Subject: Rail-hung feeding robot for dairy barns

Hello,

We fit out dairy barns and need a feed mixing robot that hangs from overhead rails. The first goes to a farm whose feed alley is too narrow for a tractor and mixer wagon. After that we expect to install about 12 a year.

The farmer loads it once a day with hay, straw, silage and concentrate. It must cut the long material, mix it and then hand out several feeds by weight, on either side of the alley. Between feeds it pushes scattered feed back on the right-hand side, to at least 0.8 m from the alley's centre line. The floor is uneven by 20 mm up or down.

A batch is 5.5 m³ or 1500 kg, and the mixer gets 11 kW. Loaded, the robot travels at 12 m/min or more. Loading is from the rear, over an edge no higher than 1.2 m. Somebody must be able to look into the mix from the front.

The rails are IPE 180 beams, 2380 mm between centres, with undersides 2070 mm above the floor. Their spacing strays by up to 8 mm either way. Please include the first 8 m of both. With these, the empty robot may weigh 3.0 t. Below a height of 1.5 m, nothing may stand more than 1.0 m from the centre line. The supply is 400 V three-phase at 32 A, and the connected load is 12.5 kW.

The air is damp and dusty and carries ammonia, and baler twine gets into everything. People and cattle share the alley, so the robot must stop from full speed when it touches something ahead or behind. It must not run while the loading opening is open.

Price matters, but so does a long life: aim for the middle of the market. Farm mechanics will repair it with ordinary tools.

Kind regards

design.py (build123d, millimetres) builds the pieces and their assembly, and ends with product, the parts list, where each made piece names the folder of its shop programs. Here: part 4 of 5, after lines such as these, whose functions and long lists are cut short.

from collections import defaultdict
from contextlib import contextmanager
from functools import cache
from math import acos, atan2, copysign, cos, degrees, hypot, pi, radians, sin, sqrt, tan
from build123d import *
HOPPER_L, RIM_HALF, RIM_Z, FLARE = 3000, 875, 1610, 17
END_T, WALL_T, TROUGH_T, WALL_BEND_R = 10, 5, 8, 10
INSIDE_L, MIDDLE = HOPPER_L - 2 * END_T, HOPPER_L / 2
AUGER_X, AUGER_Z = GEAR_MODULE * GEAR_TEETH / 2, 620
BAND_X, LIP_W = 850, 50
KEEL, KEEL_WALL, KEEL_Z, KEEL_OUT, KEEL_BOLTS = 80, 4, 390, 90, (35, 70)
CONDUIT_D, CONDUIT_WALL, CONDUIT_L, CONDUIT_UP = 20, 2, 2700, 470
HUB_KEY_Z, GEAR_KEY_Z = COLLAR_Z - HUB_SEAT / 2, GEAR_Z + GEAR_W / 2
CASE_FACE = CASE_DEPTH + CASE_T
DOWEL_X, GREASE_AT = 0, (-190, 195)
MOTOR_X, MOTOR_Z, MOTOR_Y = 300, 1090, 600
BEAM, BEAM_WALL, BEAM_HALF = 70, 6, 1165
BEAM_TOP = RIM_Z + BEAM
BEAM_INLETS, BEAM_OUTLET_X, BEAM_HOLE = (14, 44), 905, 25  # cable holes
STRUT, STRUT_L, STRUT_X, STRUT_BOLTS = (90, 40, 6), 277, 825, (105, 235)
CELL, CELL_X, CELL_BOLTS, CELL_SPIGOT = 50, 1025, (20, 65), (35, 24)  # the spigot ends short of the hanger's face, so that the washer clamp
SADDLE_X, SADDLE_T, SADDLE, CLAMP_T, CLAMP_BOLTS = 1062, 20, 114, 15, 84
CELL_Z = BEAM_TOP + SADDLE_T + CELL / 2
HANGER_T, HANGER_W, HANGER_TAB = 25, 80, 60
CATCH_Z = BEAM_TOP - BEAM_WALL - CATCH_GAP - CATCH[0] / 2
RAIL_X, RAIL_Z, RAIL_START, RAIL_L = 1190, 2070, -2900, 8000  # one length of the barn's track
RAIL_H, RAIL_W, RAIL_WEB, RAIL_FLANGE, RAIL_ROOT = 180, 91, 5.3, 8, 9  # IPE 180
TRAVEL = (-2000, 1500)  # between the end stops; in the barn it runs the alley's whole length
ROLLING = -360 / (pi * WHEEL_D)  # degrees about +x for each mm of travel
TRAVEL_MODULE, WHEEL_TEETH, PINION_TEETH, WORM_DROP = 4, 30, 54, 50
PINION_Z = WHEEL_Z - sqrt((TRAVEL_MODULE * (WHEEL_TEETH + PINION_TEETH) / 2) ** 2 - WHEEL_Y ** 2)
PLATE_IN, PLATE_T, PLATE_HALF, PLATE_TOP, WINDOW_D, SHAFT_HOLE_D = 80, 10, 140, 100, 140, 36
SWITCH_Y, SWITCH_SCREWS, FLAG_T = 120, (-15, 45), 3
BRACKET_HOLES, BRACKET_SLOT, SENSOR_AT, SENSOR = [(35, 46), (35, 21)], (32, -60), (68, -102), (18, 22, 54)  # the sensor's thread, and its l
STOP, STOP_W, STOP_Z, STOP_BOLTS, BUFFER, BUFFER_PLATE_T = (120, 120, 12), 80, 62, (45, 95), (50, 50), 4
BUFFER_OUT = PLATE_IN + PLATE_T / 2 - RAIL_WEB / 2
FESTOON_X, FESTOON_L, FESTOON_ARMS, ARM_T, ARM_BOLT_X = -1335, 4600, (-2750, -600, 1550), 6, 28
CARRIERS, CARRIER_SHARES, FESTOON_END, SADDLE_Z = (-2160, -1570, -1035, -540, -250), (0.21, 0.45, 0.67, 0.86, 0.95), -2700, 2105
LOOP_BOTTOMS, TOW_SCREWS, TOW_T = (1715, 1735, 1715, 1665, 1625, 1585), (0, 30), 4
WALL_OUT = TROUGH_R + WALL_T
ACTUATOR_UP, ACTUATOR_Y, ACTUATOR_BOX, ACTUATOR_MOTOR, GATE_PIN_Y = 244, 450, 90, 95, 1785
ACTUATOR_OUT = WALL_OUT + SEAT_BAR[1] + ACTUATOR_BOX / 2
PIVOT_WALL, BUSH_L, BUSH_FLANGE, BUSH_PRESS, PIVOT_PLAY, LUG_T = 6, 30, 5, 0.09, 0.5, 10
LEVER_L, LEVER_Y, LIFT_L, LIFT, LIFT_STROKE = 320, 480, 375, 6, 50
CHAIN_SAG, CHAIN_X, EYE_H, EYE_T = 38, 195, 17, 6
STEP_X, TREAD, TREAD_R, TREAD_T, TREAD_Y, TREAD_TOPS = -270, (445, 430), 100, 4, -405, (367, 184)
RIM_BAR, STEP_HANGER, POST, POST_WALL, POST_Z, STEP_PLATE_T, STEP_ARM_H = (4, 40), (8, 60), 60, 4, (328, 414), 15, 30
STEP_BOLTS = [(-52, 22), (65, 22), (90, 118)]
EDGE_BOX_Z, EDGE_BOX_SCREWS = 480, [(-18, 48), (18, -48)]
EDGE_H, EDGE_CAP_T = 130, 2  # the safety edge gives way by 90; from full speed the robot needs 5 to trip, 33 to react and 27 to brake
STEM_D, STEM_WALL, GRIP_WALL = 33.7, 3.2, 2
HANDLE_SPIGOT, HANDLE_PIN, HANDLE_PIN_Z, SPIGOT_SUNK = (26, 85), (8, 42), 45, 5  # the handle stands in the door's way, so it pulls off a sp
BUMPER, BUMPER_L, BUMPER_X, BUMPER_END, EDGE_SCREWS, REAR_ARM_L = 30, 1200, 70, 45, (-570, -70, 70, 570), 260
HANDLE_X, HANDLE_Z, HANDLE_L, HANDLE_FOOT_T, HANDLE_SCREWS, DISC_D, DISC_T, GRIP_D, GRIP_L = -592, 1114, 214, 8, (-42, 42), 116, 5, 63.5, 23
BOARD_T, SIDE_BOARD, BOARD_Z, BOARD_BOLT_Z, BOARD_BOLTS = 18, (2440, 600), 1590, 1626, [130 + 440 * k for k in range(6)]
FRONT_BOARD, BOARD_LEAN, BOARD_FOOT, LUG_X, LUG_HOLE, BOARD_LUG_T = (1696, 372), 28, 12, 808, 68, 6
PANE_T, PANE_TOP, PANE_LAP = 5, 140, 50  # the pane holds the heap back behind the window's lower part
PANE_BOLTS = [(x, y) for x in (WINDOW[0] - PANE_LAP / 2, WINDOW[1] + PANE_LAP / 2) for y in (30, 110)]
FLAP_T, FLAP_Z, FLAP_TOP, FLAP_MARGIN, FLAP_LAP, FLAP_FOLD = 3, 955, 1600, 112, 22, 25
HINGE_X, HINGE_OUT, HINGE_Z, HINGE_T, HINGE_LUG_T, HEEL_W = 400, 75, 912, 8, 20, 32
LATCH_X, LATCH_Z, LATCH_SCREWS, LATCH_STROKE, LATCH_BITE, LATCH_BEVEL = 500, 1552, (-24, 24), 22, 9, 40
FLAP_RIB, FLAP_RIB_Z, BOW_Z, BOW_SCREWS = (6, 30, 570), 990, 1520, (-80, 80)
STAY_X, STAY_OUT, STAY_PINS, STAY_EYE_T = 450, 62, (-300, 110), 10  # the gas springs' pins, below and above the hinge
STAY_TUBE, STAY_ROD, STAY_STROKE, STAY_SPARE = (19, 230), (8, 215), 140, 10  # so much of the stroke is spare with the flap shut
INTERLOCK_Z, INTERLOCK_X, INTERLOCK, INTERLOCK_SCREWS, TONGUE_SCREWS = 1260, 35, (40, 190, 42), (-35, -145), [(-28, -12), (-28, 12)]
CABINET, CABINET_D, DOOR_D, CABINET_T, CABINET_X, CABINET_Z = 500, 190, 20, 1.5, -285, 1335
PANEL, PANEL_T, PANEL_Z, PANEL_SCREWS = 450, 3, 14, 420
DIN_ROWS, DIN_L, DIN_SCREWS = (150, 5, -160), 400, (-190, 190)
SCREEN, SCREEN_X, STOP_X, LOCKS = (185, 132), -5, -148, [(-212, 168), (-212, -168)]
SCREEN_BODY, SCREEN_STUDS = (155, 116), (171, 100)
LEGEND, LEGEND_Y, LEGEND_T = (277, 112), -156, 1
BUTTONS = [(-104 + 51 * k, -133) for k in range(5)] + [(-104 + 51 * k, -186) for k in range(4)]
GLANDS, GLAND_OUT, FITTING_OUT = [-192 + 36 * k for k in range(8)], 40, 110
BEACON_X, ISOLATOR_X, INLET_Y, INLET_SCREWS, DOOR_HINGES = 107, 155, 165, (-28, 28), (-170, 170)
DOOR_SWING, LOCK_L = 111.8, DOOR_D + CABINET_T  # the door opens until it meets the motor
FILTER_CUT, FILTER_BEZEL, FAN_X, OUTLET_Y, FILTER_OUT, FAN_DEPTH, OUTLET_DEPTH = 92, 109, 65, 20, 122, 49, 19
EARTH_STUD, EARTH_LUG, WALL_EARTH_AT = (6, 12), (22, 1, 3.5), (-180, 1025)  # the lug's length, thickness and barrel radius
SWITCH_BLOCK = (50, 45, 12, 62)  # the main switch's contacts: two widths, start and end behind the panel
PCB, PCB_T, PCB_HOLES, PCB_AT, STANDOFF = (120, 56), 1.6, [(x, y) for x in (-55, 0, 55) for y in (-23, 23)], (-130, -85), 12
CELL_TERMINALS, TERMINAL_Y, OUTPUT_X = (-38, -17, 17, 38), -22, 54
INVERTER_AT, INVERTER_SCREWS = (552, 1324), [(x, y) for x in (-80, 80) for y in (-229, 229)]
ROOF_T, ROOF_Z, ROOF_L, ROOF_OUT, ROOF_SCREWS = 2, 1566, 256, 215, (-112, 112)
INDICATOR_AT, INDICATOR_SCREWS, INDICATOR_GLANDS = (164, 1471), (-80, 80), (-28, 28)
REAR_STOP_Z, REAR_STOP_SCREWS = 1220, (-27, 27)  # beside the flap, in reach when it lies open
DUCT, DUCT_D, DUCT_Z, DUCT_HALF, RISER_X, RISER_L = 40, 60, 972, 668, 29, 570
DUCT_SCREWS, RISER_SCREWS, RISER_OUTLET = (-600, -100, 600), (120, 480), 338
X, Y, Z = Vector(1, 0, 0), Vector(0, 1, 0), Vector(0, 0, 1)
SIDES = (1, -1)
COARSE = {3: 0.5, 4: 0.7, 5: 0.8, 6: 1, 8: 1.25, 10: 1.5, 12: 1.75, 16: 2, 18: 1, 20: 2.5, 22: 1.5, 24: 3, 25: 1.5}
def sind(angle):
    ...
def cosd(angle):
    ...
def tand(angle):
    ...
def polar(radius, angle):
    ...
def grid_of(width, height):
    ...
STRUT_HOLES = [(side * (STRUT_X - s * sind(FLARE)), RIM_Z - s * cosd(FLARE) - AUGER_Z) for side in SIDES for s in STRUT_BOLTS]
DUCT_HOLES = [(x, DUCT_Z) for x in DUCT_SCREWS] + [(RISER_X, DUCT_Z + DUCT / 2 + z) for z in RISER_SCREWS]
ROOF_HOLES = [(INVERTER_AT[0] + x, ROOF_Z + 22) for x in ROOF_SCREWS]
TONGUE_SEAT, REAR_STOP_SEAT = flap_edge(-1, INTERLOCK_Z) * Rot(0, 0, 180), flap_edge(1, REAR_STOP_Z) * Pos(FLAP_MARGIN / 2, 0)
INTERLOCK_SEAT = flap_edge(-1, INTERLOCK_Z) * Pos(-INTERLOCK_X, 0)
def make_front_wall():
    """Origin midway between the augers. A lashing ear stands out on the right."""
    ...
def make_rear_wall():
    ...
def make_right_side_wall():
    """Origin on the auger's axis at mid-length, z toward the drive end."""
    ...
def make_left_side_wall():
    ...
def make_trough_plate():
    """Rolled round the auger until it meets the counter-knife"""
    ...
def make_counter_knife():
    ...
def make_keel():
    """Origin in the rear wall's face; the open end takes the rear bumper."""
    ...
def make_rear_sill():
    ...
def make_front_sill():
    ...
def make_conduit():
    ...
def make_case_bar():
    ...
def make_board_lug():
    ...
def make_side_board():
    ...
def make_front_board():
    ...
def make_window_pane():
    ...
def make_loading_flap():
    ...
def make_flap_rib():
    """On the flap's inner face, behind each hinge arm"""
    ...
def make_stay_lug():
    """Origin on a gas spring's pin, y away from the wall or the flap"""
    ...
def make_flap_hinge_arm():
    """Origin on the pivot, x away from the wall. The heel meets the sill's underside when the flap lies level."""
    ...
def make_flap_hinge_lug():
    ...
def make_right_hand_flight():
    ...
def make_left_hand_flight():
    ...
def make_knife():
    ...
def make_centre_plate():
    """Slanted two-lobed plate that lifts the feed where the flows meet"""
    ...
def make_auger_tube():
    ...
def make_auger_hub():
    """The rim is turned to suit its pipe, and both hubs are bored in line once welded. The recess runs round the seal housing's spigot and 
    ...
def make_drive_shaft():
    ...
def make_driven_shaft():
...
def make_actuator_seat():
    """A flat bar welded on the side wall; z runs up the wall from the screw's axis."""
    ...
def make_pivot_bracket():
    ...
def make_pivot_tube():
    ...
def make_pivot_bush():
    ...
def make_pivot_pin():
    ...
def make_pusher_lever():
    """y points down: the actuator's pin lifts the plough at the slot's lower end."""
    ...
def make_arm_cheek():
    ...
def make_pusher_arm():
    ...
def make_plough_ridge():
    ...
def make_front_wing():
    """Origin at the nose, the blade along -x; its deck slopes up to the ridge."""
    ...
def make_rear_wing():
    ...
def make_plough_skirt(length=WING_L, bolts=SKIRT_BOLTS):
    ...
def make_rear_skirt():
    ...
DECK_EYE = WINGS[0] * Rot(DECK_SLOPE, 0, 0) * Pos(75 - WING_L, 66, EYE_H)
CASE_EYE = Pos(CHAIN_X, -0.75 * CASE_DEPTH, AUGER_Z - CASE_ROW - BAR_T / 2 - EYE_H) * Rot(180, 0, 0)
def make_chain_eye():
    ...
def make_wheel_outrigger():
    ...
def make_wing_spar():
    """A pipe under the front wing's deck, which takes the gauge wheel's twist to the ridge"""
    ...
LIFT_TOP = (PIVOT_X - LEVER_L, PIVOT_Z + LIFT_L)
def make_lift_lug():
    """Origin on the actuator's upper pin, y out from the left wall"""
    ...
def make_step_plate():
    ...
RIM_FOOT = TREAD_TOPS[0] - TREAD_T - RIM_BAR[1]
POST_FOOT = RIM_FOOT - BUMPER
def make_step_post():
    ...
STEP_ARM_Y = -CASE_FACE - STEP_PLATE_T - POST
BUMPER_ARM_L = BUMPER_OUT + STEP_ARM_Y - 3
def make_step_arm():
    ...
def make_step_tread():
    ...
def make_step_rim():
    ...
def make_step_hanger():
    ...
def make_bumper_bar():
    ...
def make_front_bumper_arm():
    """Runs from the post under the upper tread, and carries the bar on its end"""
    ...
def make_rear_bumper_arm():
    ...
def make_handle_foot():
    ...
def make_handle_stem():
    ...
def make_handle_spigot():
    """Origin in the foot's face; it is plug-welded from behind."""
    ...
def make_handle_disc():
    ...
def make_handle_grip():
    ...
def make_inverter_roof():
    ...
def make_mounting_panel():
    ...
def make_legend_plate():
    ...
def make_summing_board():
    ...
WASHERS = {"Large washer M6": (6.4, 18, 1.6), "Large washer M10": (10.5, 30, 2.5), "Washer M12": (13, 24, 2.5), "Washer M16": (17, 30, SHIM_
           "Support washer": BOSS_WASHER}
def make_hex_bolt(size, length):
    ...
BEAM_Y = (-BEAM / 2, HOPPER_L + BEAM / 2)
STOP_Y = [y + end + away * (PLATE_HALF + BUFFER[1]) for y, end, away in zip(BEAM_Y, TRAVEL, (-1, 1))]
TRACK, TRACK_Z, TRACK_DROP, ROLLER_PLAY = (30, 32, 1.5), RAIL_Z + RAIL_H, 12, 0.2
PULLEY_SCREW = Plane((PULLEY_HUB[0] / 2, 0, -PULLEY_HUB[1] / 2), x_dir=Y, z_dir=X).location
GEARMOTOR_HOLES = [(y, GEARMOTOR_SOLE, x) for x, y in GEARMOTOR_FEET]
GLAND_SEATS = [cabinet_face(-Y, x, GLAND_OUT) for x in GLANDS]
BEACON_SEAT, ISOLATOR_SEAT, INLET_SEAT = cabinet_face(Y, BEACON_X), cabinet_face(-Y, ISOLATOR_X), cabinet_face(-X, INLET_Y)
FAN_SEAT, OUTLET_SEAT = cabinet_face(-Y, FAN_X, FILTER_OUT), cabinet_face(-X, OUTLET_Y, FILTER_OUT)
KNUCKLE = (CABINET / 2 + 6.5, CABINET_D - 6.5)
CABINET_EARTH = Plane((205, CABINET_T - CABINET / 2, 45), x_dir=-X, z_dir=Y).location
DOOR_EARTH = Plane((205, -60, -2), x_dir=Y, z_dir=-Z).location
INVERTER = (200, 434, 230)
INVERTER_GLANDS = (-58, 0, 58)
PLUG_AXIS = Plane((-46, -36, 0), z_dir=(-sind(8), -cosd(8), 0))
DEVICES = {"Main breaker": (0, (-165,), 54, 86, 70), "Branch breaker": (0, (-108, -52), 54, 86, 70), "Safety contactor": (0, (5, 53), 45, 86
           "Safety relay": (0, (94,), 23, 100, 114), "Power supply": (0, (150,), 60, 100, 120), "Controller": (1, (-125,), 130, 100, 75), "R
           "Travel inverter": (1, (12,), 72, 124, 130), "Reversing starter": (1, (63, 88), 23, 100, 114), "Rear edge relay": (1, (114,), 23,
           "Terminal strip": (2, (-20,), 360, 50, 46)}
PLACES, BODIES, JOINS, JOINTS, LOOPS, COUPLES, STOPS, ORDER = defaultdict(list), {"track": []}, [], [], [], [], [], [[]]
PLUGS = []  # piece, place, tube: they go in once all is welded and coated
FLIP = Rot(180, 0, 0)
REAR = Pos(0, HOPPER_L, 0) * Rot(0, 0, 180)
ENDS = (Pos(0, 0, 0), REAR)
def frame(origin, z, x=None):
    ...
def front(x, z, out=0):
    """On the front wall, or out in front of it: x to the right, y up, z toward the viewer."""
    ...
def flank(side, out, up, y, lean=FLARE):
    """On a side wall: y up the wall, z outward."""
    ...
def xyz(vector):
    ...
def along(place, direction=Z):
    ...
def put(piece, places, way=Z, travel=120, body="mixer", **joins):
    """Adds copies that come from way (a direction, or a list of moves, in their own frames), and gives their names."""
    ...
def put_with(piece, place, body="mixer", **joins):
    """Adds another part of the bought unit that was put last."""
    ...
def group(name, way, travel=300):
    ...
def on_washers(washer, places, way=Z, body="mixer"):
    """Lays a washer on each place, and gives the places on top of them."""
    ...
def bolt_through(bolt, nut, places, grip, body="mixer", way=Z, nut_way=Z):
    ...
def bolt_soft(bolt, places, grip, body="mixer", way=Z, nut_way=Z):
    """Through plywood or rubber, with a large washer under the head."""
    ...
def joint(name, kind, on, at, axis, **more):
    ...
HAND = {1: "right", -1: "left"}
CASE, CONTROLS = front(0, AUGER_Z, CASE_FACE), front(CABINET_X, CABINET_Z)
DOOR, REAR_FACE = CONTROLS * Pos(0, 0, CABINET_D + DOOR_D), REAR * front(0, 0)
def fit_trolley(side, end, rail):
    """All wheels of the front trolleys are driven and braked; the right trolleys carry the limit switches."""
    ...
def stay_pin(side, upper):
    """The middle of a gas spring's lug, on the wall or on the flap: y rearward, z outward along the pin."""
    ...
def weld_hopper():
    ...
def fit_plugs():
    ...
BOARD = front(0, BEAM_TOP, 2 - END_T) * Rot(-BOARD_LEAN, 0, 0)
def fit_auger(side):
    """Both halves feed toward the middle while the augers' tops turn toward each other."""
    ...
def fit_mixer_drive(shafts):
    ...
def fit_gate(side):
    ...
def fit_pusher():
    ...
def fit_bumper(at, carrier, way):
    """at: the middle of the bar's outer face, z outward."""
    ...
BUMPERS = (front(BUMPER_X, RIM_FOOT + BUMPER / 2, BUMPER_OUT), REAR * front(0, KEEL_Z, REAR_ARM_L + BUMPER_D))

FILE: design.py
def fit_steps_and_bumpers():
    seat = front(STEP_X, POST_Z[0], CASE_FACE)
    with group("steps", -Y, 800):
        plate = put("Step plate", seat)
        post = put("Step post", Pos(STEP_X, STEP_ARM_Y + POST / 2, POST_FOOT), -Y, weld=plate)
        held = put("Step arm", front(STEP_X, TREAD_TOPS[0] - TREAD_T - STEP_ARM_H / 2, -STEP_ARM_Y), weld=post)
        for top in TREAD_TOPS:
            at = Pos(STEP_X, TREAD_Y, top - TREAD_T)
            with group(f"tread at {top}", -Y, 600):
                rim = put("Step rim", at, weld=held)
                put("Step tread", at, weld=rim)
            if top == TREAD_TOPS[0]:
                held = put("Step hanger", [Pos(STEP_X + side * (TREAD[0] / 2 + 4), TREAD_Y - 80, TREAD_TOPS[1] - RIM_BAR[1] + 2) for side in SIDES], -Z, weld=rim)
        root = front(STEP_X, RIM_FOOT - BUMPER / 2, -STEP_ARM_Y)
        arm = put("Front bumper arm", root, travel=700, weld=[*post, "Step rim-1"])
        PLUGS.append(("Tube plug 60x30", root * Pos(0, 0, BUMPER_ARM_L), *arm))
        fit_bumper(BUMPERS[0], arm, X)
    over_tread = [Z * 40, Y * 50, Z * 600]
    put("Bolt M12x30, thread lock", on_washers("Washer M12", [seat * Pos(*at, STEP_PLATE_T) for at in STEP_BOLTS], over_tread), over_tread)
    box = front(STEP_X, EDGE_BOX_Z, CASE_FACE)
    put("Edge relay box", box)
    put("Cap screw M6x40", [box * Pos(*at, 30) for at in EDGE_BOX_SCREWS])
    with group("rear bumper", Y):
        fit_bumper(BUMPERS[1], put("Rear bumper arm", REAR * front(0, KEEL_Z - 1)), X)
    put("Bolt M8x12, thread lock", [frame((0, HOPPER_L + y, KEEL_Z - KEEL / 2), -Z) for y in KEEL_BOLTS])


def fit_beams_boards_and_flap():
    for end, name in zip(ENDS, ("front", "rear")):
        with group(name + " crossbeam", along(end, -Y)):
            beam = put("Crossbeam", end * frame((0, BEAM_Y[0], RIM_Z + BEAM / 2), X, Y))
            for side in SIDES:
                down = Vector(-side * sind(FLARE), 0, -cosd(FLARE))
                put(f"{HAND[side].title()} strut", end * frame((side * STRUT_X, 0, RIM_Z), down, (-Y).cross(down)), weld=beam)
            holes = [Pos(x, BEAM_Y[0], RIM_Z) * FLIP for x in BEAM_INLETS] + [Pos(side * BEAM_OUTLET_X, BEAM_Y[0], BEAM_TOP) for side in SIDES]
            put("Grommet", [end * hole for hole in holes], press=beam)
        for side in SIDES:
            seats = [end * front(x, AUGER_Z + z, STRUT[2]) for x, z in STRUT_HOLES if x * side > 0]
            bolt_through("Bolt M16x40", "Lock nut M16", seats, STRUT[2] + END_T, nut_way=[Z * 40, X * -side * 200, Y * -900])
    for side in SIDES:
        put("Side board", frame((side * (BAND_X + WALL_T + BOARD_T / 2), END_T, BOARD_Z), X, Y), Z * side)
        seats = [frame((side * (BAND_X + WALL_T + BOARD_T), y, BOARD_BOLT_Z), X * side, Z) for y in BOARD_BOLTS]
        bolt_soft("Dome screw M10x40", seats, BOARD_T + WALL_T, nut_way=[Z * 150, X * 700])
    put("Front board", BOARD * Pos(0, BOARD_FOOT, -BOARD_T), Y, 700)
    bolt_soft("Dome screw M10x40", [BOARD * Pos(side * LUG_X, LUG_HOLE, -BOARD_T) * FLIP for side in SIDES], BOARD_T + BOARD_LUG_T, way=[Z * 45, Y * -700])
    put("Window pane", BOARD * Pos(0, BOARD_FOOT, -BOARD_T - PANE_T), [Z * -50, Y * 700])
    on_washers("Large washer M10", [BOARD * Pos(x, BOARD_FOOT + y) for x, y in PANE_BOLTS])  # under the nuts, on the plywood
    seats = [BOARD * Pos(x, BOARD_FOOT + y, -BOARD_T - PANE_T) * FLIP for x, y in PANE_BOLTS]
    bolt_soft("Dome screw M10x40", seats, PANE_T + BOARD_T + WASHERS["Large washer M10"][2], way=[Z * 50, Y * -700])
    flap, hinge = REAR * front(0, FLAP_Z), frame((0, HOPPER_L + HINGE_OUT, HINGE_Z), X, Y)
    switch, tongue = REAR_FACE * INTERLOCK_SEAT, REAR_FACE * TONGUE_SEAT * Pos(0, 0, FLAP_T)
    put("Flap interlock", switch)
    put("Cap screw M6x40", [switch * Pos(0, y, 30) for y in INTERLOCK_SCREWS])
    with group("flap", Y):
        sheet = put("Loading flap", flap, body="flap")
        arms = put("Flap hinge arm", [hinge * Pos(0, 0, side * HINGE_X) for side in SIDES], X, body="flap", weld=sheet)
        put("Flap rib", [frame((side * HINGE_X, HOPPER_L, FLAP_RIB_Z), X, Z) for side in SIDES], Y, body="flap", weld=sheet)
        put("Flap stay lug", [stay_pin(side, 1) for side in SIDES], Y, body="flap", weld=sheet)
        put("Flap handle", flap * Pos(0, BOW_Z - FLAP_Z, FLAP_T), body="flap")
        put("Bolt M8x16, thread lock", [flap * Pos(x, BOW_Z - FLAP_Z) * FLIP for x in BOW_SCREWS], body="flap")
        put("Interlock tongue", tongue, body="flap")
        bolt_through("Dome screw M6x16", "Lock nut M6", [tongue * Pos(*at, 4) for at in TONGUE_SCREWS], 4 + FLAP_T, "flap")
    put("Shoulder screw, thread lock", [hinge * turn * Pos(0, 0, HINGE_X - HINGE_T / 2 - 0.5) for turn in (Rot(), FLIP)])
    for side in SIDES:
        name, at = f"{HAND[-side]} latch", flap * Pos(side * LATCH_X, LATCH_Z - FLAP_Z, FLAP_T)
        pair = put("Latch case", at, [Y * -20, Z * 150], body="flap") + put_with("Latch bolt", at * frame((0, 0, BEAM / 2 - FLAP_T), Y), name)
        bolt_through("Dome screw M6x16", "Lock nut M6", [at * Pos(x, 0, 6) for x in LATCH_SCREWS], 6 + FLAP_T, "flap", nut_way=[Z * 150, Y * 700])
        joint(name, "slide", "flap", at, -Z, range=[0, LATCH_STROKE], holds_by=pair)
        STOPS.extend({"joint": name, "at": end, "between": pair} for end in (0, LATCH_STROKE))
    joint("flap", "hinge", "mixer", hinge, -X, range=[0, 90], after={"right latch": LATCH_STROKE, "left latch": LATCH_STROKE}, holds_by=["Latch bolt-1", "Crossbeam-2"])  # both latches hold it
    STOPS.append({"joint": "flap", "at": 90, "between": [arms[0], "Rear sill-1"]})
    for side in SIDES:
        fit_gas_spring(side)


def fit_gas_spring(side):
    """The two springs all but balance the flap, and damp its fall."""
    name, (foot, head) = f"{HAND[side]} gas spring", (stay_pin(side, upper) * Pos(0, 0, LUG_T / 2) for upper in (0, 1))
    eye = Pos(0, 0, 1 + STAY_EYE_T / 2)
    at = frame((foot * eye).position, head.position - foot.position, X)
    put("Gas spring rod", at, X * side, 300, name + " rod")
    put_with("Gas spring", at, name)
    for seat, body in ((foot, "mixer"), (head, "flap")):
        put("Stay screw, thread lock", seat, body=body)
    joint(name + " rod", "hinge", "mixer", at, -X, range=[-1, 23])
    joint(name, "slide", name + " rod", at, along(at, -Z), range=[-STAY_SPARE, STAY_STROKE - STAY_SPARE])
    LOOPS.append({"between": [name, "flap"], "at": xyz((head * eye).position), "axis": xyz(X)})


def fit_with_nut(piece, places, panel, size=22, way=Z, body="mixer", part=None):
    """part: a second piece of the same bought unit."""
    put(piece, places, way, body=body)
    if part:
        put_with(part, places, body)
    put(f"Ring nut M{size}", [place * Pos(0, 0, -panel) * FLIP for place in places], way, 60, body)


def fit_earth_lug(stud_foot, body="mixer", way=Z):
    put("Earth lug", stud_foot, way, body=body)
    put("Lock nut M6", stud_foot * Pos(0, 0, EARTH_LUG[1]), way, body=body)


WALL_EARTH = front(*WALL_EARTH_AT) * Rot(0, 0, 180)
DOOR_FREED = {"handle pin": 50, "grab handle": 240, "upper lock": 90, "lower lock": 90}


def fit_door():
    name = "cabinet door"
    with group(name, [X * 16, Y * -700]):
        put("Cabinet door", DOOR, body=name)
        fit_earth_lug(DOOR * DOOR_EARTH, name)
        put("Legend plate", DOOR * Pos(0, LEGEND_Y), body=name)
        bezel = put("Touch panel", DOOR * Pos(SCREEN_X, 0), body=name)
        put_with("Touch glass", DOOR * Pos(SCREEN_X, 8, 5), name, glue=bezel)
        put("Lock nut M4", [DOOR * Pos(SCREEN_X + x, y, -2) * FLIP for x, y in grid_of(*SCREEN_STUDS)], body=name)
        seats = [DOOR * Pos(*at, LEGEND_T) for at in BUTTONS]
        for piece, places in (("Red lamp", seats[:1]), ("Push button", seats[1:4] + seats[6:]), ("Mode switch", seats[4:5]), ("Start button", seats[5:6])):
            fit_with_nut(piece, places, 3, body=name)
        put("Stop label", DOOR * Pos(STOP_X, 0), body=name)
        fit_with_nut("Emergency stop button", [DOOR * Pos(STOP_X, 0, 1)], 3, body=name, part="Stop key")
        locks = {}
        for lock, at in zip(("upper lock", "lower lock"), [DOOR * Pos(*at) for at in LOCKS]):
            locks[lock] = at, put("Door lock", at, body=name) + put_with("Door lock insert", at, lock)
            put("Ring nut M22", at * Pos(0, 0, -2) * FLIP, body=name)
            put("Lock cam", at * Pos(0, 0, -LOCK_L), -Z, body=lock)
            put("Dome screw M6x10, nylon patch", at * Pos(0, 0, -LOCK_L - 3) * FLIP, body=lock)
    for y in DOOR_HINGES:
        put("Door hinge pin", CONTROLS * frame((KNUCKLE[0], y - 20, KNUCKLE[1]), Y, Z), [Z * 45, X * 700], press=["Cabinet-1"])
    joint(name, "hinge", "mixer", CONTROLS * Pos(KNUCKLE[0], 0, KNUCKLE[1]), Z, range=[0, DOOR_SWING], after=DOOR_FREED, holds_by=["Lock cam-1", "Cabinet-1"])  # both cams hold it
    STOPS.append({"joint": name, "at": DOOR_SWING, "between": ["Cabinet door-1", "Mixer motor-1"]})
    for lock, (at, pair) in locks.items():
        joint(lock, "hinge", name, at, -Y, holds_by=pair)  # a stop inside the lock ends its turn at 90 degrees


def fit_controls():
    inlet = CONTROLS * Pos(-CABINET / 2, INLET_Y, FITTING_OUT)
    with group("cabinet", -Y, 900):
        put("Cabinet", CONTROLS)
        fit_earth_lug(CONTROLS * CABINET_EARTH, way=[Z * 60, Y * 400])
        fit_with_nut("Cable gland", [CONTROLS * seat for seat in GLAND_SEATS], CABINET_T, 25)
        fit_with_nut("Beacon", [CONTROLS * BEACON_SEAT], CABINET_T, part="Beacon lens")
        socket = put("Supply inlet", inlet, -X)
        put("Dome screw M6x10, nylon patch", [CONTROLS * INLET_SEAT * Pos(x, 0, -CABINET_T) * FLIP for x in INLET_SCREWS])
    panel = CONTROLS * Pos(0, 0, PANEL_Z + PANEL_T)
    with group("control panel", -Y, 900):
        sheet = put("Mounting panel", CONTROLS * Pos(0, 0, PANEL_Z))
        put("Clinch nut M6", [panel * Pos(x, y, -PANEL_T) * FLIP for x in DIN_SCREWS for y in DIN_ROWS], press=sheet)
        rails = put("DIN rail", [panel * Pos(0, y) for y in DIN_ROWS])
        put("Dome screw M6x10, nylon patch", [panel * Pos(x, y, 1) for x in DIN_SCREWS for y in DIN_ROWS])
        for name, (row, places, *_) in DEVICES.items():
            put(name, [panel * Pos(x, DIN_ROWS[row], 7.5) for x in places], X, 500, clamp=[rails[row]])
        posts = [panel * Pos(*PCB_AT) * Pos(*at) for at in PCB_HOLES]
        put("Standoff", posts)
        put("Summing board", panel * Pos(*PCB_AT, STANDOFF), travel=200)
        put("Cap screw M3x6", [at * Pos(0, 0, STANDOFF + PCB_T) for at in posts], travel=200)
    put("Cap screw M8x25, thread lock", [panel * Pos(*at) for at in grid_of(PANEL_SCREWS, PANEL_SCREWS)], travel=300)
    fit_with_nut("Main switch", [CONTROLS * ISOLATOR_SEAT], CABINET_T, way=[Z * 45, X * 800])
    put("Main switch block", CONTROLS * ISOLATOR_SEAT * FLIP, [Z * 32, X * 800], clamp=["Main switch-1"])
    put("Filter fan", CONTROLS * FAN_SEAT, [Z * 52, X * 800], snap=["Cabinet-1"])
    put("Outlet filter", CONTROLS * OUTLET_SEAT, [Z * 25, X * 800], snap=["Cabinet-1"])
    put("Earth lug", WALL_EARTH)
    put("Dome screw M6x10, nylon patch", WALL_EARTH * Pos(0, 0, EARTH_LUG[1]))
    fit_door()
    plug = inlet * frame(PLUG_AXIS.origin, PLUG_AXIS.z_dir, (cosd(8), -sind(8), 0))
    put("Connector collar", plug, [Z * 45, Y * 700], press=socket)  # plugged in by hand on site, and kept by the catch on its lid
    put_with("Connector grip", plug)
    indicator, stop = front(*INDICATOR_AT), REAR_FACE * REAR_STOP_SEAT
    put("Inverter roof", front(INVERTER_AT[0], ROOF_Z), travel=300)
    put("Dome screw M6x10, nylon patch", [front(*at, ROOF_T) for at in ROOF_HOLES])
    put("Weight indicator", indicator)
    put_with("Indicator window", indicator * Pos(0, 9, 85))
    put("Rear stop button", stop)
    put("Cap screw M6x40", [indicator * Pos(x, 0, 30) for x in INDICATOR_SCREWS] + [stop * Pos(x, x, 30) for x in REAR_STOP_SCREWS])


def fit_handle():
    seat, name = front(HANDLE_X, HANDLE_Z, HANDLE_FOOT_T), "grab handle"
    grip, cross = seat * frame((0, 0, HANDLE_L + DISC_T + GRIP_D / 2), X, Z), seat * frame((-STEM_D / 2, 0, HANDLE_PIN_Z), -X)
    with group("handle foot", -Y):
        foot = put("Handle foot", seat * Pos(0, 0, -HANDLE_FOOT_T))
        spigot = put("Handle spigot", seat, weld=foot)
    put("Bolt M8x16, thread lock", [seat * Pos(0, z) for z in HANDLE_SCREWS], [Z * 30, X * -400])
    with group(name, -Y):
        stem = put("Handle stem", seat, body=name)
        plate = put("Handle disc", seat * Pos(0, 0, HANDLE_L), body=name, weld=stem)
        put("Tube cap", [grip * turn * Pos(0, 0, GRIP_L / 2) for turn in (Rot(), FLIP)], body=name, press=put("Handle grip", grip, X, body=name, weld=plate))
    pin = put("Handle pin", cross, body="handle pin")
    joint(name, "slide", "mixer", seat, -Y, range=[0, DOOR_FREED[name]], comes_out=True, after={"handle pin": DOOR_FREED["handle pin"]}, holds_by=pin + spigot)
    joint("handle pin", "slide", name, cross, -X, range=[0, DOOR_FREED["handle pin"]], comes_out=True)
    STOPS.extend([{"joint": "handle pin", "at": 0, "between": pin + stem}, {"joint": name, "at": 0, "between": stem + foot}])


def fit_inverter_and_ducts():
    inverter = front(*INVERTER_AT)
    put("Mixer inverter", inverter)
    put_with("Inverter cover", inverter)
    put_with("Inverter display", inverter * Pos(0, 117, INVERTER[2] - 1))
    put("Bolt M8x12, thread lock", [inverter * Pos(*at, 4) for at in INVERTER_SCREWS])
    put("Cable duct", front(0, DUCT_Z))
    put("Riser duct", front(RISER_X, DUCT_Z + DUCT / 2))
    put("Dome screw M6x10, nylon patch", [front(*at, 1.5) for at in DUCT_HOLES])


def hang_body():
    for side in SIDES:
        for y in BEAM_Y:
            under = Pos(side * SADDLE_X, y, RIM_Z) * FLIP
            put("Clamp plate", under)
            put("Bolt M12x100, thread lock", [under * Pos(*at, CLAMP_T) for at in grid_of(CLAMP_BOLTS, CLAMP_BOLTS)])
            put("Catch bolt, thread lock", frame((side * (RAIL_X + HANGER_T / 2), y, CATCH_Z), X * side), travel=150)


def fit_track_ends(plates):
    for side in SIDES:
        for end, away in enumerate((-Y, Y)):
            stops = [frame((side * RAIL_X + hand * RAIL_WEB / 2, STOP_Y[end], RAIL_Z + STOP_Z), (X * hand).cross(away), X * hand) for hand in (-side, side)]
            put("End stop", stops, X, body="track")
            bolt_through("Bolt M12x45", "Lock nut M12", [stops[0] * frame((STOP[2], y, 0), X) for y in STOP_BOLTS], 2 * STOP[2] + RAIL_WEB, "track")
            buffers = []
            for seat in (stop * frame((BUFFER_OUT, 0, 0), -Y) for stop in stops):
                put("Buffer", seat, body="track")
                buffers += put_with("Buffer plate", seat * Pos(0, 0, BUFFER[1] - BUFFER_PLATE_T), "track")
            if side > 0:
                put("Switch flag", frame((stops[0] * Pos(BUFFER_OUT, STOP[2] + FLAG_T / 2)).position, Y, -X), Z * away.Y, body="track")
                STOPS.append({"joint": "travel", "at": TRAVEL[end], "between": [plates[side, end], buffers[0]]})
            put("Lock nut M10", [stop * frame((BUFFER_OUT, STOP[2] + flag, 0), Y) for stop, flag in zip(stops, (FLAG_T * (side > 0), 0))], body="track")


def fit_festoon():
    put("Festoon arm", [Pos(-RAIL_X, y, TRACK_Z) for y in FESTOON_ARMS], body="track")
    bolt_through("Bolt M8x25", "Lock nut M8", [Pos(side * ARM_BOLT_X - RAIL_X, y, TRACK_Z + ARM_T) for y in FESTOON_ARMS for side in SIDES], ARM_T + RAIL_FLANGE, "track")
    track = put("Festoon track", front(FESTOON_X, TRACK_Z), -X, body="track")
    put("Bolt M8x16, thread lock", [Pos(FESTOON_X, y, TRACK_Z + ARM_T) for y in FESTOON_ARMS], body="track")
    tow = frame((-RAIL_X - PLATE_IN - PLATE_T, BEAM_Y[0], RAIL_Z), -X, -Y)
    put("Tow arm", tow)
    put("Bolt M8x12, thread lock", [tow * Pos(0, z, TOW_T) for z in TOW_SCREWS])
    put("Towing clamp", front(FESTOON_X, SADDLE_Z, -BEAM_Y[0]), -Y)
    put("Lock nut M8", Pos(FESTOON_X, BEAM_Y[0], SADDLE_Z + 29), [Z * 20, X * -100])
    leader, its_share = "travel", 1
    for y, share in zip(CARRIERS[::-1], CARRIER_SHARES[::-1]):
        name, at = f"cable carrier {len(PLACES['Cable carrier']) + 1}", front(FESTOON_X, SADDLE_Z, -y)
        put("Cable carrier", at, travel=2900, body=name)
        joint(name, "slide", "track", at, Y, range=[share * end for end in TRAVEL])
        COUPLES.append({"follows": name, "drive": leader, "ratio": share / its_share, "cable": True})
        leader, its_share = name, share
    put("Festoon end clamp", front(FESTOON_X, SADDLE_Z, -FESTOON_END), travel=300, body="track", clamp=track)


def lay_out():
    rails = dict(zip(SIDES, put("Rail", [front(side * RAIL_X, RAIL_Z) for side in SIDES], body="track")))
    joint("travel", "slide", "track", Pos(0, MIDDLE, RAIL_Z + RAIL_FLANGE), Y, moves="mixer", range=list(TRAVEL))
    plates = {(side, end): fit_trolley(side, end, rails[side]) for end in (0, 1) for side in SIDES}
    with group("mixer body", [Z * -3, Y * -6000]):
        weld_hopper()
        fit_plugs()
        fit_inverter_and_ducts()
        for side in SIDES:
            fit_gate(side)
        fit_mixer_drive({side: fit_auger(side) for side in SIDES})
        fit_pusher()
        fit_steps_and_bumpers()
        fit_plugs()
        fit_beams_boards_and_flap()
        fit_controls()
        fit_handle()
    hang_body()
    fit_track_ends(plates)
    fit_festoon()


# ---------------------------------------------------------------- cables

EARTH = "green-yellow plastic"


def run(diameter, points, body="mixer"):
    """Points and directions along straight runs, with a bend of 3.5 diameters' radius at each corner."""
    points = [Vector(p) for p in points]
    ways = [(b - a).normalized() for a, b in zip(points, points[1:])]
    through = [(points[0], ways[0])]
    for corner, a, b in zip(points[1:], ways, ways[1:]):
        reach = max(3.5 * diameter * tand(a.get_angle(b) / 2), 2)
        through += [(corner - a * reach, a), (corner + b * reach, b)]
    return [[body, xyz(point), xyz(way)] for point, way in [*through, (points[-1], ways[-1])]]


def cable(diameter, points, finish="black rubber", then=()):
    """The ties that hold the open runs to the frame are not drawn"""
    return {"d": diameter, "finish": finish, "through": [*run(diameter, points), *then]}


def inside(*points):
    return [(CONTROLS * Pos(*p)).position for p in points]


def terminal(device, way, copy=-1, aside=0):
    """The middle of a device's top (1) or bottom (-1), or a place beside it."""
    row, places, _, height, _ = DEVICES[device]
    return places[copy] + aside, DIN_ROWS[row] + way * height / 2


def from_gland(gland, shift, lane, x, out=GLAND_OUT):
    """From the terminal strip down through a gland, and along a lane (y, z) of the duct to x."""
    start = CABINET_X + GLANDS[gland] + shift
    return [(start, -out, CABINET_Z + DIN_ROWS[2] - 25), (start, -out, 1044), (start, lane[0], DUCT_Z + lane[1]), (x, lane[0], DUCT_Z + lane[1])]


def through_beam(side, gland, shift, lane, x, y):
    """Up the riser at x, along the front crossbeam at y, and out of its top."""
    inlet = BEAM_INLETS[side > 0] + (x - BEAM_INLETS[side > 0]) / 2
    return [*from_gland(gland, shift, lane, x), (inlet, y, 1560), (inlet, y, RIM_Z + 36), (side * BEAM_OUTLET_X, y, RIM_Z + 36)]


def through_conduit(side, gland, shift, lane, turn, gland_out=GLAND_OUT):
    """Round the front wall's edge and through a side conduit to the rear."""
    out, up = polar(3.5, turn)
    x, _, z = flank(side, WALL_OUT + CONDUIT_D / 2 + out, CONDUIT_UP + up, 0).position
    wide, past_ear = x + side * 24, x + (60 if side > 0 else -24)
    return [*from_gland(gland, shift, lane, past_ear, gland_out), (past_ear, 40, z), (x, 110, z), (x, HOPPER_L - 110, z), (wide, HOPPER_L - 40, z), (wide, HOPPER_L + 60 + up, z)]


def festoon():
    """The supply cable, loop by loop from the barn to the connector."""
    hangers = [("track", FESTOON_END), *[(f"cable carrier {len(CARRIERS) - k}", y) for k, y in enumerate(CARRIERS)], ("mixer", BEAM_Y[0])]
    lengths = [run(16, [(FESTOON_X, y, SADDLE_Z) for y in (RAIL_START, FESTOON_END)], "track")]
    for (behind, y0), (ahead, y1), bottom in zip(hangers, hangers[1:], LOOP_BOTTOMS):
        taper, waist = (y1 - y0 - 215) / 7, bottom + (y1 - y0 - 108) / 2.2
        loop = [(behind, y0, SADDLE_Z, Y), (behind, y0 + 54, SADDLE_Z - 56, -Z), (behind, y0 + 54 + taper, waist, Vector(0, taper, -260)), (behind, (y0 + y1) / 2, bottom, Y),
                (ahead, y1 - 54 - taper, waist, Vector(0, taper, 260)), (ahead, y1 - 54, SADDLE_Z - 56, Z), (ahead, y1, SADDLE_Z, Y)]
        lengths.append([[body, xyz((FESTOON_X, y, z)), xyz(way.normalized())] for body, y, z, way in loop])
    plug = CONTROLS * Pos(-CABINET / 2, INLET_Y, FITTING_OUT) * PLUG_AXIS.location
    lengths.append(run(16, [(FESTOON_X, BEAM_Y[0], SADDLE_Z), (FESTOON_X, 90, SADDLE_Z), (FESTOON_X, 90, 1650), (-950, 90, 1650), (-925, -20, 1712), (-800, -100, 1712),
                            (-826, -110, 1450), (-780, -110, 1180), (plug * Pos(0, 0, 290)).position, (plug * Pos(0, 0, 210)).position]))
    return [{"d": 16, "finish": "black rubber", "through": through} for through in lengths]

def wiring():
    top, foot = CASE_EYE.position, DECK_EYE.position
    links = [(top, X), ((top + foot) / 2 - Z * CHAIN_SAG, (foot - top).normalized()), (foot, along(DECK_EYE, X))]
    chain = {"d": 10, "finish": "zinc steel", "through": [[body, xyz(at), xyz(way)] for body, (at, way) in zip(("mixer", "mixer", "pusher"), links)]}
    cables = [*festoon(), chain]
    for side, lanes in ((1, ((-44, -12), (-35, -13))), (-1, ((-44, -2), (-35, -6)))):
        motor = through_beam(side, 4, side * 4.2, lanes[0], RISER_X + side * 8, -41)
        cables.append(cable(8, [*motor, (side * BEAM_OUTLET_X, -41, 1712), (side * 985, -110, 1712), (side * 1110, -125, 1725), (side * 1175, -200, 1770), (side * 1175, -200, RAIL_Z + PINION_Z - WORM_DROP - 85)]))
        cell = through_beam(side, 2, side * 5.5, lanes[1], RISER_X + side * 8, -33)
        cables.append(cable(5, [*cell, (side * BEAM_OUTLET_X, -33, 1706), (side * (CELL_X - 30), -33, CELL_Z), (side * CELL_X, -33, CELL_Z)]))
        rear = through_conduit(side, 3 if side > 0 else 0, -5.5, (-26, 12), 90)
        cables.append(cable(5, [*rear, (side * 900, HOPPER_L + 80, 1590), (side * 900, HOPPER_L + 80, CELL_Z), (side * 980, BEAM_Y[1], CELL_Z), (side * CELL_X, BEAM_Y[1], CELL_Z)]))
        case = flank(side, ACTUATOR_OUT, ACTUATOR_UP + 150, ACTUATOR_Y + ACTUATOR_BOX / 2)
        above = (case * Pos(0, 50)).position
        corner = above.X if side > 0 else -DUCT_HALF - 32
        cables.append(cable(8, [*from_gland(5 if side > 0 else 1, -4.2, (-44, 9), corner), (corner, 30, DUCT_Z + 9), (above.X, 160, above.Z), above, case.position]))
    front_plug, rear_plug = ([(at * Pos(0, 0, -SENSOR[2] - back)).position - Z * down for back, down in ((35, 170), (35, 0), (0, 0))] for at in PLACES["Limit switch"])
    cables.append(cable(5, [*through_beam(1, 3, 5.5, (-27, -13), RISER_X + 8, -27), (BEAM_OUTLET_X, -27, 1730), *front_plug]))
    cables.append(cable(5, [*through_conduit(1, 3, 0, (-26, 5), 330), (920, HOPPER_L + 85, 1590), (960, HOPPER_L + 85, 1730), *rear_plug]))
    lock = [(PLACES["Flap interlock"][0] * Pos(0, 5 - INTERLOCK[1] - down, INTERLOCK[2] / 2)).position for down in (50, 0)]
    cables.append(cable(5, [*through_conduit(1, 3, 0, (-33, 12), 210, GLAND_OUT + 5.5), lock[0] + Vector(0, 45, -25), *lock]))
    stop = [(PLACES["Rear stop button"][0] * Pos(0, -38 - down, 20)).position for down in (110, 0)]
    cables.append(cable(5, [*through_conduit(-1, 0, 0, (-26, 5), 210), stop[0] + Vector(0, 45, -45), *stop]))
    post_y, (edge, rear_edge) = STEP_ARM_Y + POST / 2, (at.position for at in BUMPERS)
    cables.append(cable(5, [*through_conduit(-1, 0, 5.5, (-26, -2), 330), (-660, HOPPER_L + 66, 850), (-500, HOPPER_L + 8, 460), (-20, HOPPER_L + 8, 434),
                            (-20, rear_edge.Y + 7, 434), (-20, rear_edge.Y + 7, rear_edge.Z + 13)]))
    low, beside = POST_FOOT - 24, STEP_X + TREAD[0] / 2 + 22
    cables.append(cable(5, [*from_gland(2, 0, (-35, -12), -692), (-686, -20, 888), (-584, -20, 850), (-578, -20, 562), (-468, -20, low), (STEP_X - 8, post_y, low), (STEP_X - 8, post_y, EDGE_BOX_Z - 61)]))
    cables.append(cable(5, [(STEP_X + 8, post_y, EDGE_BOX_Z - 61), (STEP_X + 8, post_y, low), (STEP_X + 120, post_y, low), (beside, -200, edge.Z), (beside, edge.Y + 130, edge.Z - 10),
                            (beside, edge.Y + 70, edge.Z - 36), (beside, edge.Y - 7, edge.Z - 36), (beside, edge.Y - 7, edge.Z - 13)]))
    cables.append(cable(7, [*from_gland(1, 4.2, (-50, -4), -712), (-712, 60, 950), (-610, 120, 720), (-590, 270, 520)],
                        then=[["lift actuator", [LIFT_TOP[0], LEVER_Y - 94, LIFT_TOP[1] - 70], xyz(Y)]]))
    # The weight indicator has one lead for 24 V and RS-485, and one for the load cells.
    for x, diameter, gland, shift, lane, off in zip(INDICATOR_GLANDS, (4, 6), (6, 5), (-6.7, 4.2), ((-33, 4), (-24, -4)), (4, -3)):
        rise, up = DUCT_Z + DUCT / 2 + RISER_OUTLET + off, RISER_X - off
        cables.append(cable(diameter, [*from_gland(gland, shift, lane, up), (up, -28, rise), (INDICATOR_AT[0] + x, -28, rise), (INDICATOR_AT[0] + x, -28, INDICATOR_AT[1] - 91)]))
    power, motor, control = [Vector(INVERTER_AT[0] + x, -170, INVERTER_AT[1] - INVERTER[1] / 2 - 26) for x in INVERTER_GLANDS]
    cables.append(cable(13, [*from_gland(7, 0, (-14, -9), 400), (470, -30, 1025), (power.X, -110, 1010), power - Z * 68, power]))
    cables.append(cable(9, [*from_gland(6, 0, (-14, 6), 510), (560, -30, 1020), control - Z * 55, control], "grey rubber"))
    cables.append(cable(13, [motor, motor - Z * 60, (485, -300, 930), (470, -400, 1020), (470, -400, MOTOR_Z + 195), (MOTOR_X + 102, -400, MOTOR_Z + 195)], "grey rubber"))
    # In the cabinet: inlet, main switch, main breaker, and the looms of coils, signals and outputs to the terminal strip.
    strip, deep = DIN_ROWS[2] + 25, PANEL_Z + PANEL_T + 7.5
    cables.append(cable(12, inside((-CABINET / 2, INLET_Y, FITTING_OUT), (-203, INLET_Y, FITTING_OUT), (-203, -100, FITTING_OUT), (ISOLATOR_X, -100, FITTING_OUT), (ISOLATOR_X, SWITCH_BLOCK[3] - CABINET / 2, FITTING_OUT))))
    cables.append(cable(10, inside((ISOLATOR_X + SWITCH_BLOCK[1] / 2, -205, FITTING_OUT), (230, -205, FITTING_OUT), (230, 235, 60), (-165, 235, 60), (-165, DIN_ROWS[0] + 43, 60))))
    for row in (0, 1):
        ends = [(x, DIN_ROWS[row] - height / 2) for name, (on, places, _, height, _) in DEVICES.items() if on == row and "breaker" not in name for x in places]
        lane = DIN_ROWS[row] - (70, 82)[row]
        for (x0, y0), (x1, y1) in zip(ends, ends[1:]):
            cables.append(cable(4, inside((x0 + 4, y0, 51), (x0 + 4, lane, 51), (x1 - 4, lane, 76), (x1 - 4, y1, 76)), "blue plastic"))
        x, y = ends[-1]
        cables.append(cable(5, inside((x + 5, y, 40), (x + 5, lane, 40), (205 - 10 * row, lane, 40), (205 - 10 * row, DIN_ROWS[2] + 12 * row, 40), (160, DIN_ROWS[2] + 12 * row, 40)), "blue plastic"))
    # 24 V from the power supply to the controller and the lift driver.
    (x0, y0), (x1, y1) = terminal("Power supply", -1), terminal("Controller", 1)
    cables.append(cable(4, inside((x0, y0, 95), (x0, 85, 95), (x1, 85, 78), (x1, y1, 78))))
    x, y = terminal("Lift driver", 1)
    cables.append(cable(4, inside((x, terminal("Power supply", -1)[1], 104), (x, y, 104)), "blue plastic"))
    (x0, y0), (x1, y1) = terminal("Safety relay", -1), terminal("Rear edge relay", 1)
    cables.append(cable(4, inside((x0, y0, 112), (x0, y0 - 12, 112), (x1, y1 + 12, 112), (x1, y1, 112)), "blue plastic"))
    (x0, y0), mouth = PCB_AT, PANEL_Z + PANEL_T + STANDOFF + PCB_T + 2
    cables += [cable(4, inside((x0 + x, y0 + TERMINAL_Y, mouth), (x0 + x, strip, mouth)), "grey rubber") for x in CELL_TERMINALS]
    cables.append(cable(4, inside((x0 + OUTPUT_X, y0, mouth), (-45, y0, mouth), (-45, strip, mouth)), "grey rubber"))
    cables.append(cable(4, inside((BEACON_X, 230, FITTING_OUT), (BEACON_X, 212, FITTING_OUT), (-75, 212, FITTING_OUT), (-75, 90, FITTING_OUT), (-75, 55, 70)), "blue plastic"))
    cables.append(cable(3, inside((FAN_X + FILTER_CUT / 2, -215, 100), (125, -215, 100), (125, -215, 45), (125, DIN_ROWS[2] - 25, 45)), "blue plastic"))
    # The gears' grease pipe leads from the nipple in the case plate to the mesh.
    pipe = [(*GREASE_AT, -6), (*GREASE_AT, -19), (0, GREASE_AT[1], -19), (0, GREASE_AT[1], GEAR_KEY_Z - CASE_FACE), (0, 120, GEAR_KEY_Z - CASE_FACE)]
    return [*cables, *power_wiring(), *door_wiring(), *earth_wiring(), cable(3, [(CASE * Pos(*p)).position for p in pipe], "copper")]


def power_wiring():
    """400 V from the main breaker: the power supply's branch lies ahead of the contactors, and every motor's behind both. The 10 mm leads are 3 x 6 mm2"""
    def link(diameter, source, load, lane, out):
        return cable(diameter, inside((*source, out), (source[0], lane, out), (load[0], lane, out), (*load, out)))

    main, branch, contactor = "Main breaker", "Branch breaker", "Safety contactor"
    above, between, low, pole = 230, 85, 71, 15
    leads = [link(5, terminal(main, -1, 0, pole), terminal(branch, -1, 0), between, 46),
             link(5, terminal(branch, 1, 0), terminal("Power supply", 1), above, 50),
             link(10, terminal(main, -1, 0, -pole), terminal(contactor, -1, 0, -pole), low, 62),
             link(10, terminal(contactor, 1, 0, -pole), terminal(contactor, 1, 1, pole), above, 90),
             link(4, terminal(branch, -1), terminal("Travel inverter", 1), between, 46),
             *[link(4, terminal(branch, -1), terminal("Reversing starter", 1, copy), between, out) for copy, out in enumerate((38, 42))]]
    (x0, y0), (x1, y1) = terminal(contactor, -1), terminal(branch, 1)
    to_branch = [(x0, y0, 101), (x0, between, 101), (x1, between, 101), (x1, 222, 101), (x1, 222, 64), (x1, y1, 64)]
    to_mixer = [(x0 + pole, y0), (x0 + pole, low), (165, low), (165, -60), (130, -110), terminal("Terminal strip", 1, 0, 150)]
    return [*leads, cable(5, inside(*to_branch)), cable(10, inside(*[(*at, 30) for at in to_mixer]))]


def door_wiring():
    """The door's wires gather behind the touch panel into one loom, which hangs in a loop by the hinges."""
    def lead(diameter, *points, then=()):
        return {"d": diameter, "finish": "blue plastic", "through": [*run(diameter, inside(*points), "cabinet door"), *then]}

    back, lane = 171, 160
    chain = [*BUTTONS[:4:-1], *BUTTONS[:5]]
    leads = [lead(2.5, (x0, y0 - 4, back), (x0, y0 - 4, lane), (x1, y1 + 4, lane), (x1, y1 + 4, back)) for (x0, y0), (x1, y1) in zip(chain, chain[1:]) if y0 == y1]
    (x0, y0), (x1, y1), left, right = BUTTONS[5], BUTTONS[4], SCREEN_X - SCREEN_BODY[0] / 2, SCREEN_X + SCREEN_BODY[0] / 2
    leads.append(lead(2.5, (x0 - 6, y0, back), (x0 - 6, y0, lane), (x0 - 6, y1, lane), (x0 - 6, y1, back)))
    leads.append(lead(5, (x1, y1 + 11, 180), (x1, -40, 180), (right, -40, 180)))
    leads.append(lead(4, (STOP_X + 11, 0, 180), (left, 0, 180)))
    fixed = run(8, inside((175, -100, 180), (175, -160, 180), (175, -160, 120), (175, 50, 120), (175, 50, 60), (175, -60, 60), (145, -100, 45), (145, DIN_ROWS[2] + 25, 45)))
    return [*leads, lead(8, (right, 45, 180), (175, 45, 180), (175, 10, 180), then=fixed[2:])]


def earth_wiring():
    """From the earth terminals to a stud each on cabinet and door, and to a screw in the hopper; the motors are earthed through their leads."""
    barrel = Pos(EARTH_LUG[0], 0, EARTH_LUG[2])
    cabinet, door, wall = (CABINET_EARTH * barrel).position, (Pos(0, 0, CABINET_D + DOOR_D) * DOOR_EARTH * barrel).position, (WALL_EARTH * barrel).position
    down = from_gland(6, 6.7, (0, 0), 0)[0]
    strap = run(4, inside(door, (door.X, 0, door.Z), (door.X, 0, 185)), "cabinet door")
    strap += run(4, inside((door.X, -120, 160), (door.X, -172, 160), (door.X, -172, 48), (160, -172, 48)))
    return [cable(4, inside((150, DIN_ROWS[2] - 25, cabinet.Z), (150, cabinet.Y, cabinet.Z), cabinet), EARTH),
            {"d": 4, "finish": EARTH, "through": strap},
            cable(4, [down, (down[0], -GLAND_OUT, wall.Z), wall - X * 15, wall], EARTH)]


# ---------------------------------------------------------------- the product

S235, S355, GALVANISED, WEAR_STEEL = "mild steel S235", "structural steel S355", "galvanised steel DX51D", "wear steel 450 HB"
C45, CRMO, STAINLESS, ACETAL = "steel C45", "alloy steel 42CrMo4", "stainless steel 304", "acetal (POM)"
GREEN, GREY, WHITE, BLUE, ZINC = "#0a8a38 paint", "#8c8c8a paint", "#dcdcd8 paint", "#22396e paint", "zinc steel"
MIXER_MOTOR = "three-phase motor IEC 160M B3, 400 V 11 kW, 1460 rpm, 72 N m, with thermistors"
REDUCER = "planetary reducer 29:1, 7000 N m, hollow keyed output"
TRAVEL_MOTOR = "worm gear motor 400 V 0.37 kW, 60:1, 100 N m, on feet, with double output shaft, 5 N m brake and encoder"
GATE_DRIVE = "self-locking screw actuator 400 V 0.25 kW, 2500 N, 35 mm/s, stroke 600, with end switches and encoder"
LIFT_DRIVE = "self-locking worm and screw actuator 24 V 60 W, 2000 N, 6 mm/s, stroke 50, with end switches and potentiometer"
MIXER_INVERTER = "frequency inverter 400 V 11 kW 24 A, IP55, with safe torque off"
ENCLOSURE = "steel enclosure 500 x 500 x 210, with door gasket, earth studs and cut-outs"
SAFETY_EDGE = f"safety contact edge 8k2 on aluminium rail, with soft end caps, {EDGE_H} high, {BUMPER_L} long"
RUBBER_BUFFER = "rubber buffer 50 x 50 with stud M10 and bonded steel face"
GAS_SPRING = "gas strut 8/19, 400 N, damped, stroke 140, 420 between its eyes"
STOP_BUTTON = "emergency stop button with key release, two channels"
BEACON = "flashing beacon with sounder 24 V 2 W"
INDICATOR = "weight indicator 24 V 5 W with 5 V excitation and RS-485 (Modbus RTU), IP67"
STANDARDS = {"Bolt": "ISO4017", "Cap screw": "ISO4762", "Dome screw": "ISO7380", "Lock nut": "ISO10511"}


def made(material, finish, *names):
    return {name: {"folder": name.lower().replace(" ", "_"), "material": material, "finish": finish} for name in names}


def bought(name, finish, grams, threads=None, **more):
    return {"bought": name, "finish": finish, "grams": grams, **({"threads": threads} if threads else {}), **more}


def stud(size, length, at=(0, 0, 0), way=-Z):
    return [{"male": True, "d": size, "pitch": COARSE[size], "from": xyz(at), "to": xyz(Vector(at) + way * length)}]


def tapped(size, mouths, depth):
    return [{"male": False, "d": size, "pitch": COARSE[size], "from": xyz(at), "to": xyz(Vector(at) + depth)} for at in mouths]


def travel_to(y):
    idlers = [body for body, names in BODIES.items() if names[0].startswith("Plain wheel")]
    return {"travel": y, **{wheel: round(y * ROLLING) for wheel in idlers}}


def copies(name, piece):
    return [place * piece for place in PLACES[name]]


PULLEY_THREAD = tapped(8, [PULLEY_SCREW.position], X * -16)
GEARMOTOR_THREADS = tapped(8, GEARMOTOR_HOLES, Y * 18)

if __name__ == "__main__":
    lay_out()
    assembly = Compound(children=[
        *copies("Front wall", make_front_wall()),  # Front wall
        *copies("Rear wall", make_rear_wall()),  # Rear wall
        *copies("Right side wall", make_right_side_wall()),  # Right side wall
        *copies("Left side wall", make_left_side_wall()),  # Left side wall
        *copies("Trough plate", make_trough_plate()),  # Trough plate
        *copies("Keel", make_keel()),  # Keel
        *copies("Rear sill", make_rear_sill()),  # Rear sill
        *copies("Front sill", make_front_sill()),  # Front sill
        *copies("Conduit", make_conduit()),  # Conduit
        *copies("Case bar", make_case_bar()),  # Case bar
        *copies("Board lug", make_board_lug()),  # Board lug
        *copies("Flap hinge lug", make_flap_hinge_lug()),  # Flap hinge lug
        *copies("Stay lug", make_stay_lug()),  # Stay lug
        *copies("Actuator seat", make_actuator_seat()),  # Actuator seat
        *copies("Lift lug", make_lift_lug()),  # Lift lug
        *copies("Pivot bracket", make_pivot_bracket()),  # Pivot bracket
        *copies("Case eye", make_chain_eye()),  # Case eye
        *copies("Case plate", make_case_plate()),  # Case plate
        *copies("Bearing boss", make_bearing_boss()),  # Bearing boss
        *copies("Long rib", make_long_rib()),  # Long rib
        *copies("Short rib", make_short_rib()),  # Short rib
        *copies("Edge rib", make_edge_rib()),  # Edge rib
        *copies("Motor cheek", make_motor_cheek()),  # Motor cheek
        *copies("Jack lug", make_jack_lug()),  # Jack lug
        *copies("Boss cap", make_boss_cap()),  # Boss cap
        *copies("Reducer adapter", make_reducer_adapter()),  # Reducer adapter
        *copies("Seal carrier", make_seal_carrier()),  # Seal carrier
        *copies("Rear bearing housing", make_rear_bearing_housing()),  # Rear bearing housing
        *copies("Rear bearing cover", make_rear_bearing_cover()),  # Rear bearing cover
        *copies("Motor tray", make_motor_tray()),  # Motor tray
        *copies("Guard backplate", make_guard_backplate()),  # Guard backplate
        *copies("Inverter roof", make_inverter_roof()),  # Inverter roof
        *copies("Gate", make_gate()),  # Gate
        *copies("Gate lug", make_gate_lug()),  # Gate lug
        *copies("Counter knife", make_counter_knife()),  # Counter knife
        *copies("Auger tube", make_auger_tube()),  # Auger tube
        *copies("Auger hub", make_auger_hub()),  # Auger hub
        *copies("Centre plate", make_centre_plate()),  # Centre plate
        *copies("Right hand flight", make_right_hand_flight()),  # Right hand flight
        *copies("Left hand flight", make_left_hand_flight()),  # Left hand flight
        *copies("Loading flap", make_loading_flap()),  # Loading flap
        *copies("Flap hinge arm", make_flap_hinge_arm()),  # Flap hinge arm
        *copies("Flap rib", make_flap_rib()),  # Flap rib
        *copies("Flap stay lug", make_stay_lug()),  # Flap stay lug
        *copies("Crossbeam", make_crossbeam()),  # Crossbeam
        *copies("Right strut", make_right_strut()),  # Right strut
        *copies("Left strut", make_left_strut()),  # Left strut
        *copies("Cell saddle", make_cell_saddle()),  # Cell saddle
        *copies("Clamp plate", make_clamp_plate()),  # Clamp plate
        *copies("Hanger", make_hanger()),  # Hanger
        *copies("Trolley floor", make_trolley_floor()),  # Trolley floor
        *copies("Outer trolley plate", make_outer_trolley_plate()),  # Outer trolley plate
        *copies("Inner trolley plate", make_inner_trolley_plate()),  # Inner trolley plate
        *copies("Drop stop", make_drop_stop()),  # Drop stop
        *copies("Tie rod", make_tie_rod()),  # Tie rod
        *copies("Pivot tube", make_pivot_tube()),  # Pivot tube
        *copies("Pusher lever", make_pusher_lever()),  # Pusher lever
        *copies("Arm cheek", make_arm_cheek()),  # Arm cheek
        *copies("Pusher arm", make_pusher_arm()),  # Pusher arm
        *copies("Plough ridge", make_plough_ridge()),  # Plough ridge
        *copies("Wheel outrigger", make_wheel_outrigger()),  # Wheel outrigger
        *copies("Wing spar", make_wing_spar()),  # Wing spar
        *copies("Chain eye", make_chain_eye()),  # Chain eye
        *copies("Step plate", make_step_plate()),  # Step plate
        *copies("Step post", make_step_post()),  # Step post
        *copies("Step arm", make_step_arm()),  # Step arm
        *copies("End stop", make_end_stop()),  # End stop
        *copies("Front wing", make_front_wing()),  # Front wing
        *copies("Rear wing", make_rear_wing()),  # Rear wing
        *copies("Bumper bar", make_bumper_bar()),  # Bumper bar
        *copies("Front bumper arm", make_front_bumper_arm()),  # Front bumper arm
        *copies("Rear bumper arm", make_rear_bumper_arm()),  # Rear bumper arm
        *copies("Handle spigot", make_handle_spigot()),  # Handle spigot
        *copies("Switch flag", make_switch_flag()),  # Switch flag
        *copies("Sensor bracket", make_sensor_bracket()),  # Sensor bracket
        *copies("Festoon arm", make_festoon_arm()),  # Festoon arm
        *copies("Tow arm", make_tow_arm()),  # Tow arm
        *copies("Gate guide", make_gate_guide()),  # Gate guide
        *copies("Chute cheek", make_chute_cheek()),  # Chute cheek
        *copies("Chute floor", make_chute_floor()),  # Chute floor
        *copies("Step tread", make_step_tread()),  # Step tread
        *copies("Step rim", make_step_rim()),  # Step rim
        *copies("Step hanger", make_step_hanger()),  # Step hanger
        *copies("Handle foot", make_handle_foot()),  # Handle foot
        *copies("Handle stem", make_handle_stem()),  # Handle stem
        *copies("Handle disc", make_handle_disc()),  # Handle disc
        *copies("Handle grip", make_handle_grip()),  # Handle grip
        *copies("Mounting panel", make_mounting_panel()),  # Mounting panel
        *copies("Right gear cover", make_right_gear_cover()),  # Right gear cover
        *copies("Left gear cover", make_left_gear_cover()),  # Left gear cover
        *copies("Drive shaft", make_drive_shaft()),  # Drive shaft
        *copies("Driven shaft", make_driven_shaft()),  # Driven shaft
        *copies("Rear stub shaft", make_rear_stub_shaft()),  # Rear stub shaft
        *copies("Wheel axle", make_wheel_axle()),  # Wheel axle
        *copies("Transfer gear", make_transfer_gear()),  # Transfer gear
        *copies("Knife", make_knife()),  # Knife
        *copies("Plain wheel", make_plain_wheel()),  # Plain wheel
        *copies("Geared wheel", make_geared_wheel()),  # Geared wheel
        *copies("Travel gear", make_travel_gear()),  # Travel gear
        *copies("Pivot pin", make_pivot_pin()),  # Pivot pin
        *copies("Guide strip", make_guide_strip()),  # Guide strip
        *copies("Pivot bush", make_pivot_bush()),  # Pivot bush
        *copies("Belt guard", make_belt_guard()),  # Belt guard
        *copies("Side board", make_side_board()),  # Side board
        *copies("Front board", make_front_board()),  # Front board
        *copies("Window pane", make_window_pane()),  # Window pane
        *copies("Plough skirt", make_plough_skirt()),  # Plough skirt
        *copies("Rear skirt", make_rear_skirt()),  # Rear skirt
        *copies("Legend plate", make_legend_plate()),  # Legend plate
        *copies("Summing board", make_summing_board()),  # Summing board
        *copies("Bolt M8x12, thread lock", make_hex_bolt(8, 12)),  # Bolt M8x12, thread lock
        *copies("Bolt M8x16, thread lock", make_hex_bolt(8, 16)),  # Bolt M8x16, thread lock
        *copies("Bolt M8x35, thread lock", make_hex_bolt(8, 35)),  # Bolt M8x35, thread lock
        *copies("Bolt M10x20, thread lock", make_hex_bolt(10, 20)),  # Bolt M10x20, thread lock
